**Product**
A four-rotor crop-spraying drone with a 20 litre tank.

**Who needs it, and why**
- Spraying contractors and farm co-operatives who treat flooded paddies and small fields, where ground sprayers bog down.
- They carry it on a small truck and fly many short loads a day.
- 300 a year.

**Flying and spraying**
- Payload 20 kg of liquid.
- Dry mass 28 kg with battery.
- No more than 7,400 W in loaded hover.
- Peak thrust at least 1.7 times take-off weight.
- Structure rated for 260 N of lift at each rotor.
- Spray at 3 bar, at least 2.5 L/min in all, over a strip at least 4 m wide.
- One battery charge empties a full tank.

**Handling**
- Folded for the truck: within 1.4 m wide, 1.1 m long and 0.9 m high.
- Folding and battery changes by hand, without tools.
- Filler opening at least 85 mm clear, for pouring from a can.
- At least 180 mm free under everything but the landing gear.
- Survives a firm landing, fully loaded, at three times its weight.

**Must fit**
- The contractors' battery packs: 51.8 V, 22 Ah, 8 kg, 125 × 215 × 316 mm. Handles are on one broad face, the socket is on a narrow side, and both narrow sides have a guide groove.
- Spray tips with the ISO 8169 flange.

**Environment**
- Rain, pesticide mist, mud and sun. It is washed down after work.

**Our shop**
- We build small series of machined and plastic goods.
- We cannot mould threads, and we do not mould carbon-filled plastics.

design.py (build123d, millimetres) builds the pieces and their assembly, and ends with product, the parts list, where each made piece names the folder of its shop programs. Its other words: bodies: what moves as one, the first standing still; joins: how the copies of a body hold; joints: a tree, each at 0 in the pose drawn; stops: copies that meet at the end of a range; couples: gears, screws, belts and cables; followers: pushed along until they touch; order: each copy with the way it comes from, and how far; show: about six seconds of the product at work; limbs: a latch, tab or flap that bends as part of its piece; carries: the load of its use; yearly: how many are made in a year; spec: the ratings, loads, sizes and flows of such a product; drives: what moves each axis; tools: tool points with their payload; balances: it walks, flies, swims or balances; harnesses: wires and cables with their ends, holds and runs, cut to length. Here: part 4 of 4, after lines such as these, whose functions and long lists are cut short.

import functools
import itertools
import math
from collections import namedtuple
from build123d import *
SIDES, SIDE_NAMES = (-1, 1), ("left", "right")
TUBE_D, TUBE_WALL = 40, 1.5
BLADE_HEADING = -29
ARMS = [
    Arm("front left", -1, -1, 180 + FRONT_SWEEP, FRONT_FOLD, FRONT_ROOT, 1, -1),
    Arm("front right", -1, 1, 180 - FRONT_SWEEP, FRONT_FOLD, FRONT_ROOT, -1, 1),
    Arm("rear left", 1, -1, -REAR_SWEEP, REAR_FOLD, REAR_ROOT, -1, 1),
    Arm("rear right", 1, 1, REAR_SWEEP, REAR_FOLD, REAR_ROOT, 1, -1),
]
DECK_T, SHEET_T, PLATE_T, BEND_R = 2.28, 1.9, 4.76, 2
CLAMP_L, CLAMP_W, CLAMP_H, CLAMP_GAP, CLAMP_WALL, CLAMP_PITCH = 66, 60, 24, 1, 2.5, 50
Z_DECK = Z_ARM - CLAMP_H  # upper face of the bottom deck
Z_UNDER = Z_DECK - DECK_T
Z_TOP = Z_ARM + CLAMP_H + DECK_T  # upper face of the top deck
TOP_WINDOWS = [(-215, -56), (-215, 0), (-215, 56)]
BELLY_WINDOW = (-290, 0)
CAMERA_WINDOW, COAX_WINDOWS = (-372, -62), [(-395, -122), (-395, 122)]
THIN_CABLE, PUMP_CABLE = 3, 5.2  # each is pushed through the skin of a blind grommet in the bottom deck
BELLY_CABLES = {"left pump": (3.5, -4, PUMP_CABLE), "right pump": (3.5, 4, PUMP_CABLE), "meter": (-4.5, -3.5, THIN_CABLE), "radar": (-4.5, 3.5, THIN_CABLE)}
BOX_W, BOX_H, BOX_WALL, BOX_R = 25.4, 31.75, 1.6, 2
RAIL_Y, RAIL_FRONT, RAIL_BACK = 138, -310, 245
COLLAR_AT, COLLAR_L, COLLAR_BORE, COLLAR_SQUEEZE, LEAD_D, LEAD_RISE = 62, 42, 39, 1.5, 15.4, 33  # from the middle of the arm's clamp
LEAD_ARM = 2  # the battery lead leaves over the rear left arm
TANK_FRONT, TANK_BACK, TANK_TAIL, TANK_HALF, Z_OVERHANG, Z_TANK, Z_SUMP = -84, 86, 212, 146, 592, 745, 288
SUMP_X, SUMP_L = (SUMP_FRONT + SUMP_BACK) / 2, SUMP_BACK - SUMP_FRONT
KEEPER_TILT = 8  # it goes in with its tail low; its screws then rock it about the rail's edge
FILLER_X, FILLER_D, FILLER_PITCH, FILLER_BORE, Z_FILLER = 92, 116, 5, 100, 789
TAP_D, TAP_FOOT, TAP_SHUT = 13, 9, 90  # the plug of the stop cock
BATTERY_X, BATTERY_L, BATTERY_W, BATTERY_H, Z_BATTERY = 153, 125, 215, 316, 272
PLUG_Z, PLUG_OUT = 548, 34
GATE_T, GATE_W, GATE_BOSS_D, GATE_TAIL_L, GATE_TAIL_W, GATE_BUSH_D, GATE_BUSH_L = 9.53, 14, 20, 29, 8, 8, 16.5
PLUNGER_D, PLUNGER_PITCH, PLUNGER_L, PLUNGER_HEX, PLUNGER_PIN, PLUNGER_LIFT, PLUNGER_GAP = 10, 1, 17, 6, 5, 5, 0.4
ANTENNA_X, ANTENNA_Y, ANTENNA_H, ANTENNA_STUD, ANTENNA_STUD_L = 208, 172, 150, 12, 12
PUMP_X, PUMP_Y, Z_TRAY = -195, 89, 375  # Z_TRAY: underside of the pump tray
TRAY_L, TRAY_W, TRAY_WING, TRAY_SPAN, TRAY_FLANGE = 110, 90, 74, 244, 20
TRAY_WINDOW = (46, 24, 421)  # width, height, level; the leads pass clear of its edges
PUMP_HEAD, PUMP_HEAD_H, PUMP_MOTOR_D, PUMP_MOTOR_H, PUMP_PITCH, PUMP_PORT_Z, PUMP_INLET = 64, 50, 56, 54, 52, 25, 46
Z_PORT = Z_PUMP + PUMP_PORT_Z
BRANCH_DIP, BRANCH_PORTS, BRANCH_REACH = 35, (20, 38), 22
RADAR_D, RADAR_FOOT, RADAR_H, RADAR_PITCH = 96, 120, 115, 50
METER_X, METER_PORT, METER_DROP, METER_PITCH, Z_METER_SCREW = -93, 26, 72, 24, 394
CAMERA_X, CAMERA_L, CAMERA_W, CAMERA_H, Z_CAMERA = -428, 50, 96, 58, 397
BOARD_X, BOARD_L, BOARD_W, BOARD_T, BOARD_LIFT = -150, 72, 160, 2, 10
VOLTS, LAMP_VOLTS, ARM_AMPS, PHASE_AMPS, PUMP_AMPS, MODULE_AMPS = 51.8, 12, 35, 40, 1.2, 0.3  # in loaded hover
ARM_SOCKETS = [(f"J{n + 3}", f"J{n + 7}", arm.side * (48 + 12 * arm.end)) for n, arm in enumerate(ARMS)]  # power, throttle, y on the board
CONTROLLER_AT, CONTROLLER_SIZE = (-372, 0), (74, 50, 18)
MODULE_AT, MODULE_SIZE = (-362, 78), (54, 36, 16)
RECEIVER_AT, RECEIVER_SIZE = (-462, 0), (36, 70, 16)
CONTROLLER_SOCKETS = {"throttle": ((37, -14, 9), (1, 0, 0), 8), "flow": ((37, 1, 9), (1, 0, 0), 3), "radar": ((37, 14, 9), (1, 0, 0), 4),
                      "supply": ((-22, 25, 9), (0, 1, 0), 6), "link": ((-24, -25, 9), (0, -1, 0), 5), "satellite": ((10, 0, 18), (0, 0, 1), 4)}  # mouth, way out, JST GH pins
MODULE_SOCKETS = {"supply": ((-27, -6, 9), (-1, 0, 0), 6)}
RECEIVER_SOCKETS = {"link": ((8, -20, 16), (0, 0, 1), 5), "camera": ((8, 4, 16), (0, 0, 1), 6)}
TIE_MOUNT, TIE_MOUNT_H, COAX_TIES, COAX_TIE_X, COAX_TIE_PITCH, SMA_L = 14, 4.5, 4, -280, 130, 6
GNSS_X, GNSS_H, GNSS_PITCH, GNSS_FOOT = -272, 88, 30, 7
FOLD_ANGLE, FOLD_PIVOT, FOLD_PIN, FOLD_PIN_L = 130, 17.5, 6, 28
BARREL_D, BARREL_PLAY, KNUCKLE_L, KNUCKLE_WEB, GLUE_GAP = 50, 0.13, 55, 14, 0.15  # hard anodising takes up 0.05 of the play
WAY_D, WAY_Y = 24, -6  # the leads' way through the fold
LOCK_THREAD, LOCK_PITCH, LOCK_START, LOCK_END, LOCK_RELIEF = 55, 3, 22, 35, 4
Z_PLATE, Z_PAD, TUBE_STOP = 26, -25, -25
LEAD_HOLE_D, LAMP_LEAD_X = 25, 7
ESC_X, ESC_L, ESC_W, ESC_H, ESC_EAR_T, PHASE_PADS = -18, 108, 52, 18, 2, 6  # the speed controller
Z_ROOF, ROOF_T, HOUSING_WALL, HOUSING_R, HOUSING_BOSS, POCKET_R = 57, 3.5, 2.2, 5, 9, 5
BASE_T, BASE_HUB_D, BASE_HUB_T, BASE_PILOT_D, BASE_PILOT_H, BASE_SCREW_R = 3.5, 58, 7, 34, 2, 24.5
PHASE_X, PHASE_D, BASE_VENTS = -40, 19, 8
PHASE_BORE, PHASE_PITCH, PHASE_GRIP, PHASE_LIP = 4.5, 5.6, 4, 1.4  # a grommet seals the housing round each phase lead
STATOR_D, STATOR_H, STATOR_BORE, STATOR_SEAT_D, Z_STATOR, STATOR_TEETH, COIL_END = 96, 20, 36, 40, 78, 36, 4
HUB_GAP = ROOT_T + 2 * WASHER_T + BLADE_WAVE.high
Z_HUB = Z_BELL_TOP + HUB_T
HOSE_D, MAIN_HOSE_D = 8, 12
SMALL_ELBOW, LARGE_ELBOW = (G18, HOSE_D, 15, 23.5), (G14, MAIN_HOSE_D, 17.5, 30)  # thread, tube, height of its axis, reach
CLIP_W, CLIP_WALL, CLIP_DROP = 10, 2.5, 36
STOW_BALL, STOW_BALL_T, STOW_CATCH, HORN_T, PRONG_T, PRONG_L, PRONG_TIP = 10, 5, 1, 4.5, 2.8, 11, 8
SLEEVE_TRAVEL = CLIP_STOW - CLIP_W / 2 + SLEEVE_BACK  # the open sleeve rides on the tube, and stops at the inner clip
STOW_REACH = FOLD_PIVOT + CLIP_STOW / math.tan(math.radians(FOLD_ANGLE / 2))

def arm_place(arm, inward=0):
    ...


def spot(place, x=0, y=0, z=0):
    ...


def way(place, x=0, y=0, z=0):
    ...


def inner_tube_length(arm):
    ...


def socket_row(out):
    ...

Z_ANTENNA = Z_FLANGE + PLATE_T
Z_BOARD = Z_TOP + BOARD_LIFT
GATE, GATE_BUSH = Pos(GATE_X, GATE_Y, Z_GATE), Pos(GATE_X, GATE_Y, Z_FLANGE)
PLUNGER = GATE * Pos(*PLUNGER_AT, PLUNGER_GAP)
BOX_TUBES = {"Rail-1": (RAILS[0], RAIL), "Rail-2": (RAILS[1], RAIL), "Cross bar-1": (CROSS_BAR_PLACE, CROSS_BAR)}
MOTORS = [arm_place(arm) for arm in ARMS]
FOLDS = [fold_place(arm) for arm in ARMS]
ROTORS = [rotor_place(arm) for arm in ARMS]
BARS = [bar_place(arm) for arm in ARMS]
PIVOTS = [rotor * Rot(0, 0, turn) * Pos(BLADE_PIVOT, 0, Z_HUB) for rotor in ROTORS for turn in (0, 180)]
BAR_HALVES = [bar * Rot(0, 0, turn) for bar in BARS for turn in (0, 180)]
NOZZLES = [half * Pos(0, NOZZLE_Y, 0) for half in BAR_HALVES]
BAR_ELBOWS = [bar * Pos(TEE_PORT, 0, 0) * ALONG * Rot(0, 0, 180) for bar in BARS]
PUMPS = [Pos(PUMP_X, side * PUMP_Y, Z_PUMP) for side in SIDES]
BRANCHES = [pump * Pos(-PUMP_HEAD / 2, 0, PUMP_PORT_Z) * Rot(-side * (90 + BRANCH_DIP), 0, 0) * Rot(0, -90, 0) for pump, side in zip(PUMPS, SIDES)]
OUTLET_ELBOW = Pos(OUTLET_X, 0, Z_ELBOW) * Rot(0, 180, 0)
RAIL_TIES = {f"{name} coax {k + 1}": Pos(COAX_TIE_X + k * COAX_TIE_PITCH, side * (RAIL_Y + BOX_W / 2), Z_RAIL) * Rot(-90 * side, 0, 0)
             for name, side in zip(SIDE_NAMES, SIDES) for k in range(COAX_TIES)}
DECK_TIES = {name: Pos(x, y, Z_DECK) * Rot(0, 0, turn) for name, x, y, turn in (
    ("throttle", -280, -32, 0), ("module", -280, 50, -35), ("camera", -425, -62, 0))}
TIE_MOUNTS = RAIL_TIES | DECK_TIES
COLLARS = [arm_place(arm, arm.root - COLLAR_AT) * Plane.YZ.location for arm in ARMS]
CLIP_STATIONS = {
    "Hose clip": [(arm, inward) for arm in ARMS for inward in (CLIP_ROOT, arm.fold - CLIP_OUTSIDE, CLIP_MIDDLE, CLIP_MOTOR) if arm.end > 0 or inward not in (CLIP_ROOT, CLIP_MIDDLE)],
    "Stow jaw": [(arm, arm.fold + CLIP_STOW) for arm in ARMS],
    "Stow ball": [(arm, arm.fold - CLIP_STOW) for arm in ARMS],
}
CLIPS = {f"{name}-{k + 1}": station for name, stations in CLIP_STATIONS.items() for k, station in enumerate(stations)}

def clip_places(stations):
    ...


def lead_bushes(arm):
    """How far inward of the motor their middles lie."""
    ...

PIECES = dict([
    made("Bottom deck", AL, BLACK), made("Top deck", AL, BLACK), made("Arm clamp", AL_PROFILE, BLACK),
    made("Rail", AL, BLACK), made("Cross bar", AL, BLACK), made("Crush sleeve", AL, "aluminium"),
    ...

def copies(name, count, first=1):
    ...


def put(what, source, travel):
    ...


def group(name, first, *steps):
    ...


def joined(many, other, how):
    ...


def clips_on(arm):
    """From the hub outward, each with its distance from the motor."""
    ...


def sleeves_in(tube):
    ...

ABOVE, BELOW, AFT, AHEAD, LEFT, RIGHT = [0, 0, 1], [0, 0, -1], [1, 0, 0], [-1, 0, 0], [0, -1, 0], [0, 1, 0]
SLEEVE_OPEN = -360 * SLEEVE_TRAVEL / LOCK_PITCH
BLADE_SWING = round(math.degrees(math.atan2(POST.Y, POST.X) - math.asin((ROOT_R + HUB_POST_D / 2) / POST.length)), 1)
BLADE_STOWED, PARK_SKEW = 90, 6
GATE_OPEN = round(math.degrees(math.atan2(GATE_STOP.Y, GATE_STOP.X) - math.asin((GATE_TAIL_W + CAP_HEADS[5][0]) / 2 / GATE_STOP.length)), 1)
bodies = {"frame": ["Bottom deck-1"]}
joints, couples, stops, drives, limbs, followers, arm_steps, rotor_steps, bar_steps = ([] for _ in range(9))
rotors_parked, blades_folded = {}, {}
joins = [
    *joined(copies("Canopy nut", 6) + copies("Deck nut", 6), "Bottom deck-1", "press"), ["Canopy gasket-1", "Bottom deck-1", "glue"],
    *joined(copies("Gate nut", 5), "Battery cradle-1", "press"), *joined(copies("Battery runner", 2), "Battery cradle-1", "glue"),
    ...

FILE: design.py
for n, arm in enumerate(ARMS):
    one = lambda name: f"{name}-{n + 1}"
    some = lambda name, count: copies(name, count, n * count + 1)
    inner_tube, outer_tube = (f"{'Front' if arm.end < 0 else 'Rear'} {part} tube-{n % 2 + 1}" for part in ("inner", "outer"))
    blades = copies("Blade CCW" if arm.spin > 0 else "Blade CW", 2, 1 if arm.end < 0 else 3)
    clips = clips_on(arm)
    seal = "Lead collar-1" if n == LEAD_ARM else f"Arm collar-{n + (n < LEAD_ARM)}"
    tube_pins, bushes = some("Tube pin", 4), some("Lead bush", 2)
    outer_clips = [clip for clip, inward in clips.items() if inward < arm.fold]
    screws_of = lambda held: [f"Clip screw-{list(CLIPS).index(clip) + 1}" for clip in held]
    washers, bar_tubes = some("Blade washer", 4), some("Bar tube", 2)
    outer_rings, inner_rings = some("Bearing outer ring", 2), some("Bearing inner ring", 2)
    nozzles = list(zip(some("Nozzle body", 2), some("Spray tip", 2), some("Nozzle cap", 2)))
    outward, inward = way(MOTORS[n], 1), way(MOTORS[n], -1)
    fold, sleeve, rotor = (f"{arm.name} {part}" for part in ("fold", "sleeve", "rotor"))
    swings = [f"{arm.name} blade {k}" for k in (1, 2)]

    bodies[f"{arm.name} arm"] = [
        outer_tube, *tube_pins[2:], bushes[1], *outer_clips, *screws_of(outer_clips), *outer_rings, *bar_tubes, *[part for nozzle in nozzles for part in nozzle],
        *map(one, ("Fold tongue", "Motor clamp", "Speed controller", "Drive housing", "Lamp lens", "Lamp board", "Motor base", "Stator",
                   "Preload spring", "Motor key screw", "Phase grommet", "Drop flange", "Drop tube", "Bar tee", "Bar elbow", "Bleed valve")),
        *some("Lug screw", 2), *some("Controller screw", 2), *some("Housing screw", 4), *some("Base screw", 4), *some("Flange screw", 2)]
    bodies[sleeve] = [one("Lock sleeve")]
    bodies[rotor] = [*map(one, ("Motor shaft", "Circlip", "Bell spacer", "Motor bell", "Magnet ring", "Blade hub", "Hub strap")),
                     *inner_rings, *washers, *some("Hub screw", 4), *[copy for name in ("Blade bush", "Wave washer", "Pivot washer", "Blade screw") for copy in some(name, 2)]]
    bodies.update({swing: [copy] for swing, copy in zip(swings, blades)})

    joins += [
        *joined(some("Arm clamp", 2), inner_tube, "clamp"), [one("Motor clamp"), outer_tube, "clamp"],
        [one("Fold fork"), inner_tube, "glue"], [one("Fold tongue"), outer_tube, "glue"], [one("Fold pin"), one("Fold fork"), "press"],
        *joined(tube_pins[:2], one("Fold fork"), "press"), *joined(tube_pins[2:], one("Fold tongue"), "press"),
        *joined([bushes[0], seal], inner_tube, "press"), [bushes[1], outer_tube, "press"], [one("Phase grommet"), one("Motor base"), "press"],
        *[[clip, outer_tube if clip in outer_clips else inner_tube, "clamp"] for clip in clips],
        [one("Lamp lens"), one("Motor clamp"), "glue"], [one("Lamp board"), one("Lamp lens"), "glue"],  # silicone, which is cut to change a lamp
        [one("Stator"), one("Motor base"), "glue"], [one("Magnet ring"), one("Motor bell"), "glue"], [one("Motor shaft"), one("Motor bell"), "press"],
        [outer_rings[0], one("Motor base"), "press"], [inner_rings[1], one("Motor shaft"), "press"],
        [one("Drop tube"), one("Drop flange"), "glue"], *joined([one("Drop tube"), *bar_tubes], one("Bar tee"), "glue"),
        *[[nozzle[0], tube, "press"] for nozzle, tube in zip(nozzles, bar_tubes)],  # a push-in collet catches in the tube's groove
    ]

    # To stow an arm, its hub is turned across it and both blades are laid inward.
    parked = {rotor: (arm.heading + 90 + arm.end * arm.hand * PARK_SKEW - BLADE_HEADING) % 360}
    folded = {swings[0]: BLADE_STOWED, swings[1]: -BLADE_STOWED}
    rotors_parked.update(parked)
    blades_folded.update(folded)
    joints += [
        {"name": sleeve, "type": "turn-slide", "on": "frame", "moves": sleeve, "at": spot(FOLDS[n]), "axis": outward, "range": {"slide": [-SLEEVE_TRAVEL, 0], "turn": [SLEEVE_OPEN, 0]},
         "holds_by": [one("Sleeve ring"), one("Lock sleeve")]},  # it leaves its thread after four turns and slides the rest
        {"name": fold, "type": "hinge", "on": "frame", "moves": f"{arm.name} arm", "at": spot(FOLDS[n], 0, FOLD_PIVOT), "axis": [0, 0, arm.hand], "range": [0, FOLD_ANGLE],
         "after": {f"{sleeve}.turn": SLEEVE_OPEN, **parked, **folded}, "holds_by": [one("Lock sleeve"), one("Fold tongue")]},
        {"name": rotor, "type": "hinge", "on": f"{arm.name} arm", "moves": rotor, "at": spot(ROTORS[n], z=Z_STATOR), "axis": ABOVE},
        *[{"name": swing, "type": "hinge", "on": rotor, "moves": swing, "at": spot(PIVOTS[2 * n + k], z=HUB_GAP / 2), "axis": ABOVE,
           "range": [-BLADE_SWING, BLADE_SWING], "holds_by": [washers[2 * k + 1], blades[k]]} for k, swing in enumerate(swings)],
    ]
    couples.append({"follows": f"{sleeve}.slide", "drive": f"{sleeve}.turn", "ratio": LOCK_PITCH / 360, "between": [one("Lock sleeve"), one("Fold tongue")]})
    stops += [{"joint": f"{sleeve}.slide", "at": at, "between": [one("Lock sleeve"), one(name)]} for at, name in ((0, "Fold fork"), (-SLEEVE_TRAVEL, "Stow jaw"))]
    stops += [{"joint": fold, "at": at, "between": [one("Fold tongue"), one("Fold fork")]} for at in (0, FOLD_ANGLE)]
    stops += [{"joint": swing, "at": k * BLADE_SWING, "between": [copy, one("Blade hub")]} for swing, copy in zip(swings, blades) for k in SIDES]
    for name, k in (("upper", 1), ("lower", -1)):
        prong, jaw, root = f"{arm.name} {name} prong", clip_places(CLIP_STATIONS["Stow jaw"])[n], STOW_REACH - PRONG_L
        low, high = sorted((k, k * STOW_BALL))
        limbs.append({"name": prong, "of": one("Stow jaw"), "box": [[root, low, -CLIP_W], [STOW_REACH + PRONG_TIP + 1, high, CLIP_W]],
                      "at": spot(jaw, root, k * (STOW_BALL + PRONG_T) / 2), "axis": way(jaw, z=k), "range": [0, 5]})
        followers.append({"joint": prong, "between": [one("Stow jaw"), one("Stow ball")], "toward": -1})
    drives.append({"joint": rotor, "by": [one("Stator"), one("Magnet ring")], "rated": 5, "peak": 9, "speed": 27000})

    arm_steps += [
        group(f"{arm.name} bell", one("Motor bell"), put(one("Motor shaft"), ABOVE, 80), put(one("Magnet ring"), BELOW, 60),  # then balanced with putty
              put(one("Bell spacer"), BELOW, 60), put([outer_rings[1], inner_rings[1]], BELOW, 60)),
        group(f"{arm.name} motor", one("Motor base"), put([outer_rings[0], inner_rings[0]], BELOW, 30), put(one("Preload spring"), ABOVE, 30),
              put(one("Phase grommet"), ABOVE, 20), put(one("Stator"), ABOVE, 40), put(f"@{arm.name} bell", ABOVE, 60), put(one("Circlip"), BELOW, 20),
              put(one("Drive housing"), BELOW, 30), put(some("Base screw", 4), BELOW, 50)),
        group(f"{arm.name} lamp", one("Lamp lens"), put(one("Lamp board"), inward, 20)),
        group(f"{arm.name} drive", one("Motor clamp"), put(one("Speed controller"), ABOVE, 30), put(some("Controller screw", 2), ABOVE, 30), put(f"@{arm.name} lamp", outward, 30),
              put(f"@{arm.name} motor", ABOVE, 40), put(some("Housing screw", 4), ABOVE, 100)),
        group(arm.name, inner_tube, put(one("Fold fork"), outward, 60), put(one("Sleeve ring"), outward, 50),
              put(one("Fold tongue"), outward, 30), put(one("Fold pin"), ABOVE, 50), put(outer_tube, outward, 60),
              *[put(pin, way(FOLDS[n], z=k), 15) for pin, k in zip(tube_pins, (1, -1, 1, -1))],
              put(one("Lock sleeve"), inward, inner_tube_length(arm) + 60), put(bushes[0], inward, 20), put(bushes[1], outward, 30),
              *[put(clip, outward, at) if at < arm.fold else put(clip, inward, arm.root + CLAMP_L - at) for clip, at in sorted(clips.items(), key=lambda clip: abs(clip[1] - arm.fold))],
              put(screws_of(clips), way(FOLDS[n], y=-1), 15), put(f"@{arm.name} drive", outward, 80), put(one("Motor key screw"), BELOW, 20), put(some("Lug screw", 2), BELOW, 40),
              put(seal, inward, CLAMP_L + COLLAR_AT), *[put(copy, source, 40) for name in ("Arm clamp", "Pinch screw") for copy, source in zip(some(name, 2), (BELOW, ABOVE))]),
        put(f"@{arm.name}", ABOVE, 150), put(some("Key screw", 2), BELOW, 15),
    ]
    bar_ways = [way(half, y=1) for half in BAR_HALVES[2 * n:2 * n + 2]]
    bar_steps += [
        *[group(f"{arm.name} nozzle {k + 1}", body, put(tip, BELOW, 30), put(cap, BELOW, 40)) for k, (body, tip, cap) in enumerate(nozzles)],
        group(f"{arm.name} bar", one("Bar tee"), put(one("Bar elbow"), way(BARS[n], 1), 20), put(one("Bleed valve"), BELOW, 20),
              *[put(tube, along, 30) for tube, along in zip(bar_tubes, bar_ways)], *[put(f"@{arm.name} nozzle {k + 1}", along, 30) for k, along in enumerate(bar_ways)],
              put(one("Drop tube"), ABOVE, 40)),
        put(one("Drop flange"), BELOW, 20), put(some("Flange screw", 2), BELOW, 30), put(f"@{arm.name} bar", BELOW, 30),
    ]
    rotor_steps += [
        group(f"{arm.name} propeller", one("Blade hub"), put(some("Blade bush", 2), ABOVE, 20), put(washers[::2], ABOVE, 20), put(blades, ABOVE, 30),
              put(washers[1::2], ABOVE, 20), put(some("Wave washer", 2), ABOVE, 20), put(one("Hub strap"), ABOVE, 20),
              put(some("Pivot washer", 2), ABOVE, 10), put(some("Blade screw", 2), ABOVE, 30)),
        put(f"@{arm.name} propeller", ABOVE, 30), put(some("Hub screw", 4), ABOVE, 40),
    ]

for k, side in enumerate(SIDE_NAMES):
    bodies[f"{side} pump"] = [f"Pump rotor-{k + 1}"]
    joints.append({"name": f"{side} pump", "type": "hinge", "on": "frame", "moves": f"{side} pump", "at": spot(PUMPS[k]), "axis": ABOVE})
    drives.append({"joint": f"{side} pump", "by": [f"Pump-{k + 1}", f"Pump rotor-{k + 1}"], "rated": 0.15, "peak": 0.3, "speed": 21000})

bodies |= {"gate": ["Battery gate-1", "Battery pad-1", "Plunger body-1", "Plunger nut-1"], "gate latch": ["Plunger knob-1"], "stop cock": ["Outlet tap-1"]}

joints += [
    {"name": "gate", "type": "hinge", "on": "frame", "moves": "gate", "at": spot(GATE, z=GATE_T / 2), "axis": ABOVE, "range": [0, GATE_OPEN],
     "after": {"gate latch": PLUNGER_LIFT}, "holds_by": ["Plunger knob-1", "Battery guide-1"]},
    {"name": "gate latch", "type": "slide", "on": "gate", "moves": "gate latch", "at": spot(PLUNGER, z=PLUNGER_L / 2), "axis": ABOVE, "range": [0, PLUNGER_LIFT]},
    {"name": "stop cock", "type": "hinge", "on": "frame", "moves": "stop cock", "at": spot(OUTLET_ELBOW, z=LARGE_ELBOW[2]), "axis": ABOVE, "range": [0, TAP_SHUT],
     "holds_by": ["Outlet tap-1", "Outlet elbow-1"]},
]
stops += [{"joint": "gate", "at": 0, "between": ["Battery pad-1", "Battery-1"]}, {"joint": "gate", "at": GATE_OPEN, "between": ["Battery gate-1", "Rear leg bolt-4"]}]

keeper_steps = [put(f"@keeper {k + 1}", way(Rot(-side * KEEPER_TILT, 0, 0), y=side), 65)
                | {"turn": {"at": [SUMP_X, side * (RAIL_Y - BOX_W / 2 + BOX_R), Z_UNDER - BOX_H + BOX_R], "axis": AFT, "angle": -side * KEEPER_TILT}} for k, side in enumerate(SIDES)]

# Each part is fastened before the next goes on: the craft stands on its skids first, and the pumps come after the hub's nuts.
ORDER = [
    {"put": ["Bottom deck-1"]}, put(copies("Canopy nut", 6), BELOW, 10), put(copies("Deck nut", 6), ABOVE, 10), put(["Belly grommet-1", *copies("Small grommet", 3)], ABOVE, 15),
    put(copies("Tie mount", len(DECK_TIES), len(RAIL_TIES) + 1), ABOVE, 10), put("Canopy gasket-1", ABOVE, 10),
    *[group(f"sleeved {tube}", tube, put(sleeves_in(tube), way(place, z=1), 40), put(f"Rail plug-{2 * k + 1}", way(place, -1), 20), put(f"Rail plug-{2 * k + 2}", way(place, 1), 20))
      for k, (tube, (place, _)) in enumerate(BOX_TUBES.items())],
    group("cradle", "Battery cradle-1", put(copies("Gate nut", 5), BELOW, 10), put(copies("Battery runner", 2), ABOVE, 10),
          put(copies("Battery guide", 2), ABOVE, 10), put(copies("Guide screw", 4), ABOVE, 20)),
    *[group(f"antenna {k}", f"Antenna bracket-{k}", put(f"Antenna-{k}", ABOVE, 30), put(f"Antenna nut-{k}", BELOW, 20)) for k in (1, 2)],
    *[group(f"skid {k}", f"Skid-{k}", {"put": copies("Foot sleeve", 2, 2 * k - 1), "along": f"Skid-{k}"},
            *[put(copy, source, 80) for name in ("Skid core", "Leg socket") for copy, source in zip(copies(name, 2, 2 * k - 1), (AFT, AHEAD))]) for k in (1, 2)],
    group("rails", "@sleeved Cross bar-1", *[put(f"@sleeved {rail}", ABOVE, 30) for rail in copies("Rail", 2)],
          put(copies("Cross bar bolt", 2), ABOVE, 80), put(copies("Cross bar nut", 2), BELOW, 15),
          put(copies("Rivet nut", 4), BELOW, 20), put(copies("Tank pad", 2), ABOVE, 10),
          put(copies("Tie mount", COAX_TIES), LEFT, 10), put(copies("Tie mount", COAX_TIES, COAX_TIES + 1), RIGHT, 10),
          put("@cradle", ABOVE, 200), put("@antenna 1", ABOVE, 30), put("@antenna 2", ABOVE, 30), put("@skid 1", LEFT, 60), put("@skid 2", RIGHT, 60),
          put(copies("Rear leg bolt", 4), ABOVE, 90), put(copies("Leg nut", 2, 3) + copies("Leg nut", 2, 7), BELOW, 20)),
    put("@rails", BELOW, 12), put(copies("Leg bolt", 4), ABOVE, 90), put(copies("Leg nut", 2, 1) + copies("Leg nut", 2, 5), BELOW, 20),
    *arm_steps,
    group("top deck", "Top deck-1", put("Satellite antenna-1", ABOVE, 30), put(copies("Mast screw", 2), BELOW, 15), put(copies("Large grommet", 3), ABOVE, 15),
          put(copies("Board spacer", 6), ABOVE, 10), put(copies("Spacer screw", 6), BELOW, 15)),
    put("@top deck", ABOVE, 30), put(copies("Clamp bolt", 12) + copies("Rail bolt", 4), ABOVE, 110),
    put(copies("Clamp nut", 12), BELOW, 8), {"put": copies("Rail washer", 2), "path": [[0, 0, -11], [-40, 0, 0]]}, put(copies("Rail washer", 2, 3), BELOW, 12),
    {"put": copies("Rail nut", 2), "path": [[0, 0, -9], [-40, 0, 0]]}, put(copies("Rail nut", 2, 3), BELOW, 12),
    group("pumps", "Pump tray-1", put("Flow meter-1", AFT, 30), put(copies("Meter screw", 2), AHEAD, 20), put("Radar-1", BELOW, 30), put(copies("Radar screw", 4), ABOVE, 80),
          *[put([f"Pump-{k}", f"Pump rotor-{k}"], ABOVE, 130) for k in (1, 2)], put(copies("Pump screw", 8), BELOW, 20), put(copies("Pump branch", 2), AHEAD, 20)),
    put("@pumps", BELOW, 100), put("Camera bracket-1", BELOW, 30), put(copies("Deck screw", 6), BELOW, 15),
    put("Camera-1", BELOW, 60), put(copies("Camera screw", 2), LEFT, 20), put(copies("Camera screw", 2, 3), RIGHT, 20),
    put("Power board-1", ABOVE, 30), put(copies("Board screw", 6), ABOVE, 20),
    put(["Flight controller-1", "Power module-1", "Receiver-1"], ABOVE, 30),
    *bar_steps,
    put(copies("Canopy spacer", 6), ABOVE, 10), put("Canopy-1", ABOVE, 200), put(copies("Canopy screw", 6), ABOVE, 20),
    group("filler cap", "Filler cap-1", put("Vent valve-1", ABOVE, 15), put("Filler seal-1", BELOW, 50)),
    group("outlet", "Outlet cap-1", put("Outlet seal-1", ABOVE, 25), put(["Outlet elbow-1", "Outlet tap-1"], BELOW, 20)),
    group("tank", "Tank-1", put("Filler neck-1", ABOVE, 20), put("Outlet neck-1", BELOW, 20), put("Outlet strainer-1", BELOW, 80),
          put("@outlet", BELOW, 30), put("Strainer-1", ABOVE, 100), put("@filler cap", ABOVE, 60)),
    *[group(f"keeper {k}", f"Tank keeper-{k}", put(copies("Keeper pad", 2, 2 * k - 1), BELOW, 10)) for k in (1, 2)],
    put("@tank", ABOVE, 560), *keeper_steps, put(copies("Keeper screw", 4), BELOW, 25),
    *rotor_steps,
    group("gate", "Battery gate-1", put("Battery pad-1", AHEAD, 10), put("Plunger nut-1", ABOVE, 10), put(["Plunger body-1", "Plunger knob-1"], ABOVE, 30)),
    put("Battery-1", AFT, 200), put("@gate", ABOVE, 20), put("Gate bush-1", ABOVE, 20), put("Gate screw-1", ABOVE, 30), put("Battery plug-1", LEFT, 30),
]

# The liquid's way, piece by piece between the hoses: tank, meter, and a bar with its nozzle.
FLOWS = [
    {"of": "water", "bar": 0.05, "in": [FILLER_X, 0, Z_TANK - 50], "out": spot(OUTLET_ELBOW, LARGE_ELBOW[3] - 2, 0, LARGE_ELBOW[2]), "bore": 6,
     "open": {"stop cock": 0}, "shut": {"stop cock": TAP_SHUT}},
    {"of": "water", "bar": 0.05, "in": [METER_X, 0, Z_PORT - METER_DROP + 2], "out": [METER_X, METER_PORT - 2, Z_PORT], "bore": 6},
    {"of": "water", "bar": 3, "in": spot(BAR_ELBOWS[0], SMALL_ELBOW[3] - 2, 0, SMALL_ELBOW[2]), "out": spot(NOZZLES[0], z=-22), "bore": 1},
]
PEAK_THRUST = 260  # newtons a rotor, which the arms are rated for; these blades give about 245 at 4500 rpm
LOADS = [{"on": f"Blade hub-{n + 1}", "newtons": PEAK_THRUST, "way": ABOVE, "at": spot(ROTORS[n], z=Z_HUB)} for n in (0, 2)]

SPUN = {f"{arm.name} rotor": arm.spin * 2160 + rotors_parked[f"{arm.name} rotor"] for arm in ARMS}
SHOW = [
    {"move": {**SPUN, "left pump": 2520, "right pump": 2520}, "light": True, "seconds": 3, "steady": True},
    {"move": {**blades_folded, **{f"{arm.name} sleeve.turn": SLEEVE_OPEN for arm in ARMS}}, "seconds": 1.2},
    {"move": {f"{arm.name} fold": FOLD_ANGLE for arm in ARMS[:2]}, "seconds": 1.2},
    {"move": {f"{arm.name} fold": FOLD_ANGLE for arm in ARMS[2:]}, "seconds": 1.2},
]


# ---------------------------------------------------------------- harnesses and hoses
#
# Rails
#   VBAT  battery, 51.8 V, 143 A in loaded hover, 380 A for seconds: SB175 plug and AWG4 lead to the power board
#   +12V  power module, 3 A, fed from the board through 2 A: flight controller, and through it receiver, camera, radar and satellite antenna
#   +5V   flight controller, 0.5 A: flow meter
#   LAMP  each motor controller, 12 V, 50 mA: its lamp board
# Drives and sensors
#   rotor motor  its controller under it (60 A, 150 A peak): three 4 mm2 phase leads; XT90, AWG10 pair and throttle pair through the arm
#   pump         its own driver, fused with 3 A on the board: Micro-Fit 2x2 with supply and speed signal
#   radar, satellite antenna: CAN inputs of the flight controller; flow meter: its pulse input; camera: Ethernet to the receiver
# Stop
#   There are no brakes. The radio disarms motors and pumps, pull-downs stop them if a signal is lost, and the battery plug cuts everything.

def on_board(ref):
    return {"board": "Power board-1", "ref": ref}


def end(copy, by, at, out, **more):
    return {"on": copy, "by": by, "at": list(at), "out": list(out), **more}


def socket(unit, name):
    copy, (x, y), sockets = unit
    mouth, out, pins = sockets[name]
    return end(copy, f"JST GH {pins}", spot(Pos(x, y, Z_DECK), *mouth), out, row=list(socket_row(out)))


def tie(name, d):
    place = TIE_MOUNTS[name]
    return {"tie": f"Tie mount-{list(TIE_MOUNTS).index(name) + 1}", "at": spot(place, z=TIE_MOUNT_H + d / 2), "along": way(place, 1)}


def pin_to_pin(nets, size, amps):
    colour = lambda net: "black" if net == "GND" else "red" if net[0] in "+V" or net == "LAMP" else "white"
    return [[net, f"a.{k + 1}", f"b.{k + 1}", f"{size} {colour(net)}", amps] for k, net in enumerate(nets)]


def cable(kind, d, nets=(), amps=0.3):
    cores = [[net, str(k + 1), str(k + 1), colour, amps] for k, (net, colour) in enumerate(zip(nets, ("red", "white", "blue", "black", "green", "yellow")))]
    return [{"kind": kind, "d": d, "from": "a", "to": "b", **({"cores": cores} if cores else {})}]


def line(name, after, a, b, via, holds=None, cover=None, **content):
    """A harness of one run."""
    run = {"via": ["a", *via, "b"], **({"cover": cover} if cover else {})}
    return {"name": name, "after": after, "ends": {"a": a, "b": b}, "holds": holds or {}, "runs": [run], **content}


CONTROLLER, MODULE, RECEIVER = ("Flight controller-1", CONTROLLER_AT, CONTROLLER_SOCKETS), ("Power module-1", MODULE_AT, MODULE_SOCKETS), ("Receiver-1", RECEIVER_AT, RECEIVER_SOCKETS)
WIRED = "Receiver-1"  # the last unit to go under the canopy
CAN = ("+12V", "CANH", "CANL", "GND")
MIDDLE_WINDOW = [*TOP_WINDOWS[1], Z_TOP]
FOLD_SLACK = 32  # lies in the tubes between the two lead bushes, and is drawn out when the arm folds
SPRAY_HOSE, FEED_HOSE = cable("black PU hose", HOSE_D), cable("black PU hose", MAIN_HOSE_D)  # 8 x 5 and 12 x 8


def near(point, x=0, y=0, z=0):
    return [round(a + b, 3) for a, b in zip(point, (x, y, z))]


def through(copy, window, x=0, y=0):
    """Where a grommet of the bottom deck grips a cable."""
    return {"skin": {"by": copy, "at": near([*window, Z_DECK], x, y, -DECK_T / 2), "along": ABOVE}}


def through_belly(name):
    return through("Belly grommet-1", BELLY_WINDOW, *BELLY_CABLES[name][:2])


THREADED = {"fitted_in_place": True}  # the plug goes on when the lead has passed its seals
PLUGGED_LATER = THREADED | {"after": WIRED}
HARNESSES = []
for n, (arm, (power, throttle, y)) in enumerate(zip(ARMS, ARM_SOCKETS)):
    motor, title, front, side = MOTORS[n], arm.name.capitalize(), arm.end < 0, arm.side
    controller, label = f"Speed controller-{n + 1}", {"keyed": f"marker sleeve M{n + 1}"}
    breakout = near([*TOP_WINDOWS[1 + side], Z_TOP], 0, 8 * side * arm.end, 14)
    root, tip = lead_bushes(arm)
    grips = {name: {"by": f"Lead bush-{2 * n + k + 1}", "at": spot(arm_place(arm, inward)), "along": way(motor, 1)} for k, (name, inward) in enumerate((("root", root), ("tip", tip)))}
    through_arm = ["root", root - tip + FOLD_SLACK, spot(arm_place(arm, arm.fold + 150), z=-10), spot(FOLDS[n], -KNUCKLE_WEB, WAY_Y), spot(FOLDS[n], KNUCKLE_WEB, WAY_Y), "tip"]
    leads = {pin: spot(motor, x, across, Z_PLATE) for pin, x, across in (("1", 0, -2.8), ("2", 0, 2.8), ("3", 3.6, -0.8), ("4", 3.6, 0.8))}
    HARNESSES.append({
        "name": f"{title} arm", "after": f"@{arm.name} drive",  # drawn through the arm as the drive goes on
        "ends": {"power": on_board(power) | PLUGGED_LATER, "throttle": on_board(throttle) | label | PLUGGED_LATER, "drive": end(controller, "lead", spot(motor, z=Z_PLATE), BELOW, pins=leads)},
        "holds": {"split": {"at": breakout, "along": ABOVE, "after": WIRED}, **grips},
        "runs": [["power", 115, [BOARD_X - 35, y, Z_BOARD + 58], "split"], ["throttle", 70, [BOARD_X - 45, y, Z_BOARD + 30], "split"],
                 {"via": ["split", 88 if front else 70, near(breakout, z=-18), *through_arm, 53, "drive"], "cover": "braid"}],
        "wires": [["GND", "power.1", "drive.1", "AWG10 silicone black", ARM_AMPS], ["VBAT", "power.2", "drive.2", "AWG10 silicone red", ARM_AMPS],
                  [f"M{n + 1}", "throttle.1", "drive.3", "AWG24 silicone white", 0.01], ["GND", "throttle.2", "drive.4", "AWG24 silicone black", 0.01]],
    })
    for k, phase, colour in ((-1, "U", "blue"), (0, "V", "yellow"), (1, "W", "orange")):
        HARNESSES.append(line(
            f"{title} phase {phase}", f"Drive housing-{n + 1}",
            end(f"Stator-{n + 1}", "lead", spot(motor, PHASE_X, k * PHASE_PITCH, Z_STATOR - COIL_END), BELOW),
            end(controller, "solder", spot(motor, 26, k * PHASE_PADS, Z_PLATE + ESC_H + 2.4), way(motor, -1)), [13, "seal", 88, spot(motor, -10, k * PHASE_PADS - 12, Z_PLATE + ESC_H + 3)],
            {"seal": {"by": f"Phase grommet-{n + 1}", "at": spot(motor, PHASE_X, k * PHASE_PITCH, Z_ROOF + BASE_T), "along": BELOW}},
            wires=[[f"{phase}{n + 1}", "a.1", "b.1", f"4 mm2 silicone {colour}", PHASE_AMPS]]))
    HARNESSES.append(line(
        f"{title} lamp", controller, end(controller, "lead", spot(motor, LAMP_LEAD_X, 0, Z_PLATE), BELOW, row=way(motor, y=1), pitch=1.4),
        {"board": f"Lamp board-{n + 1}", "ref": "J1"}, [72, spot(motor, LAMP_LEAD_X + 6, 0, -4)], cover="sleeve", wires=pin_to_pin(("LAMP", "GND"), "AWG26 silicone", 0.05)))

    # The hose lies straight from clip to clip, and hangs in a loop under the fold.
    stations = clips_on(arm)
    clips = {f"clip {inward}": {"by": clip, "at": spot(arm_place(arm, inward), z=-CLIP_DROP), "along": way(motor, 1)} for clip, inward in stations.items()}
    route = [*([190, [-275, side * 175, 380]] if front else [340, [-215, side * 175, 372], [-80, side * 185, 415]]), next(iter(clips))]
    for inner, outer in itertools.pairwise(stations.values()):
        loop = [inner - outer + 30, spot(arm_place(arm, (inner + outer) / 2), z=-CLIP_DROP - 40)]
        route += [*(loop if inner > arm.fold > outer else [inner - outer + 1]), f"clip {outer}"]
    HARNESSES.append(line(
        f"{title} hose", f"@{arm.name} bar",
        end(f"Pump branch-{n % 2 + 1}", "fitting", spot(BRANCHES[n % 2], BRANCH_REACH, 0, BRANCH_PORTS[front]), way(BRANCHES[n % 2], 1)),
        end(f"Bar elbow-{n + 1}", "fitting", spot(BAR_ELBOWS[n], SMALL_ELBOW[3], 0, SMALL_ELBOW[2]), way(BAR_ELBOWS[n], 1)),
        [*route, 158 if front else 150], clips, cables=SPRAY_HOSE))

for k, (name, side) in enumerate(zip(SIDE_NAMES, SIDES)):
    title, pump, window = name.capitalize(), f"Pump-{k + 1}", [*COAX_WINDOWS[k], Z_DECK]
    ties = {mount: tie(mount, THIN_CABLE) for mount in RAIL_TIES if mount.startswith(name)}
    along_rail = [station for mount in ties for station in (COAX_TIE_PITCH + 1, mount)][1:]
    HARNESSES += [
        line(f"{title} pump hose", "Pump branch-2", end("Flow meter-1", "fitting", (METER_X, side * METER_PORT, Z_PORT), (0, side, 0)),
             end(pump, "fitting", spot(PUMPS[k], PUMP_INLET, 0, PUMP_PORT_Z), AFT), [97], cables=FEED_HOSE),
        line(f"{title} pump lead", WIRED, end(pump, "lead", spot(PUMPS[k], 15, -side * PUMP_HEAD / 2, 40), (0, -side, 0)),
             on_board(f"J1{k + 1}") | {"keyed": f"marker sleeve P{k + 1}"} | THREADED,
             [145, [PUMP_X - 5, side * 25, TRAY_WINDOW[2]], [PUMP_X - TRAY_L / 2, side * 10, TRAY_WINDOW[2]],
              "skin", 205, near(MIDDLE_WINDOW, -6, side * 8), [BOARD_X - 35, side * 12, Z_BOARD + 44]],
             through_belly(f"{name} pump"), cables=cable("4x0.34 cable", PUMP_CABLE, (f"P{k + 1}", f"VP{k + 1}", "GND", "GND"), PUMP_AMPS)),
        line(f"{title} coax", WIRED, end("Receiver-1", "SMA", (RECEIVER_AT[0], side * (RECEIVER_SIZE[1] / 2 + SMA_L), Z_DECK + 9), (0, side, 0), **THREADED),
             end(f"Antenna-{k + 1}", "SMA", (ANTENNA_X, side * ANTENNA_Y, Z_ANTENNA - ANTENNA_STUD_L - SMA_L), BELOW),
             [120, near(window, -30, -side * 18, 26), "skin", 140, near(window, 35, side * 15, -26), *along_rail, 135, [ANTENNA_X - 25, side * ANTENNA_Y, 392]],
             ties | through(f"Small grommet-{k + 2}", COAX_WINDOWS[k]), cables=cable("double-screened coax RG316", THIN_CABLE)),
    ]

LEAD_TIE = arm_place(ARMS[LEAD_ARM], 790)
HARNESSES += [
    line("Tank hose", "@tank", end("Outlet elbow-1", "fitting", spot(OUTLET_ELBOW, LARGE_ELBOW[3], 0, LARGE_ELBOW[2]), way(OUTLET_ELBOW, 1)),
         end("Flow meter-1", "fitting", (METER_X, 0, Z_PORT - METER_DROP), BELOW), [127], cables=FEED_HOSE),
    line("Battery lead", WIRED, on_board("J1") | {"by": "solder", "out": ABOVE},
         end("Battery-1", "SB175", (BATTERY_X, -BATTERY_W / 2 - 22, PLUG_Z - 14.2), BELOW, drawn="Battery plug-1", row=AFT, after="Battery plug-1", **THREADED),
         [180, [-140, -52, 552], [-146, -94, 524], "collar", 60, "tie", 240, [40, -172, 496], [110, -155, 498]],
         {"collar": {"by": "Lead collar-1", "at": spot(COLLARS[LEAD_ARM], y=LEAD_RISE), "along": way(LEAD_TIE, 1)},
          "tie": {"tie": "Rear inner tube-1", "at": spot(LEAD_TIE, z=TUBE_D / 2 + 9), "along": way(LEAD_TIE, 1)}}, "braid",
         wires=pin_to_pin(("VBAT", "GND"), "AWG4 silicone", round(4 * ARM_AMPS + 2 * PUMP_AMPS + MODULE_AMPS))),
    line("Module feed", WIRED, end("Power module-1", "lead", (MODULE_AT[0] + MODULE_SIZE[0] / 2, MODULE_AT[1], Z_DECK + 9), AFT, row=RIGHT, pitch=3), on_board("J13"),
         [66, "tie", 180, near(MIDDLE_WINDOW, 6, 8), [BOARD_X - 45, 18, Z_BOARD + 36]], {"tie": tie("module", 3.9)}, "twisted", wires=pin_to_pin(("GND", "VM"), "AWG20 silicone", MODULE_AMPS)),
    line("Controller supply", WIRED, socket(MODULE, "supply"), socket(CONTROLLER, "supply"), [65, [-410, 55, Z_DECK + 9]], cover="twisted",
         wires=pin_to_pin(("+12V", *CAN, "GND"), "AWG26 silicone", 0.55)),
    line("Throttle lines", WIRED, socket(CONTROLLER, "throttle"), on_board("J2"), [60, "tie", 170, near(MIDDLE_WINDOW, 7, -3), [BOARD_X - 40, 0, Z_BOARD + 26]],
         {"tie": tie("throttle", 3.8)}, "braid", wires=pin_to_pin(("M1", "M3", "P1", "GND", "GND", "P2", "M4", "M2"), "AWG28 silicone", 0.01)),
    line("Radio link", WIRED, socket(CONTROLLER, "link"), socket(RECEIVER, "link"), [90, [-425, -42, Z_DECK + 30]], cover="twisted",
         wires=pin_to_pin(("+12V", "SBUS", "UPLINK", "DOWNLINK", "GND"), "AWG26 silicone", 0.5)),
    line("Satellite lead", WIRED, end("Satellite antenna-1", "lead", (GNSS_X - 6.8, 0, Z_TOP + 14), AHEAD), socket(CONTROLLER, "satellite"), [115, [-335, 0, Z_TOP + 10]],
         cables=cable("4x0.08 screened cable", 3, CAN, 0.05)),
    line("Radar lead", WIRED, end("Radar-1", "lead", (PUMP_X - RADAR_D / 2, 0, Z_TRAY - 15), AHEAD), socket(CONTROLLER, "radar") | THREADED,
         [115, "skin", 48], through_belly("radar"), cables=cable("4x0.08 screened cable", THIN_CABLE, CAN)),
    line("Flow meter lead", WIRED, end("Flow meter-1", "lead", (METER_X - 12, 0, TRAY_WINDOW[2]), AHEAD), socket(CONTROLLER, "flow") | THREADED,
         [210, *[[PUMP_X + k * TRAY_L / 2, 0, TRAY_WINDOW[2]] for k in (1, -1)], "skin", 47], through_belly("meter"),
         cables=cable("3x0.08 cable", THIN_CABLE, ("+5V", "FLOW", "GND"), 0.02)),
    line("Camera lead", WIRED, end("Camera-1", "lead", (CAMERA_X + CAMERA_L / 2, -36, Z_CAMERA), AFT), socket(RECEIVER, "camera") | THREADED,
         [75, "skin", 65, [CAMERA_WINDOW[0] - 22, CAMERA_WINDOW[1], Z_DECK + 14], "tie", 145, [-470, -20, Z_DECK + 55]],
         {"tie": tie("camera", THIN_CABLE)} | through("Small grommet-1", CAMERA_WINDOW), cables=cable("6x0.08 twisted pair cable", THIN_CABLE, ("+12V", "TX+", "TX-", "RX+", "RX-", "GND"))),
]
product = {
    "name": "Four-rotor crop spraying drone, 20 litres",
    "yearly": 300,
    "pieces": PIECES,
    "bodies": bodies,
    "joins": joins,
    "joints": joints,
    "couples": couples,
    "stops": stops,
    "limbs": limbs,
    "followers": followers,
    "drives": drives,
    "tools": [{"on": "Tank-1", "at": [24, 0, 548], "payload_kg": 20}],
    "balances": True,
    "carries": [{"on": ["Tank pad-1", "Tank pad-2"], "newtons": 200}],
    "harnesses": HARNESSES,
    "order": ORDER,
    "show": SHOW,
    "spec": {"grams": 28000, "volts": VOLTS, "watts": 7400, "flows": FLOWS, "loads": LOADS},
}
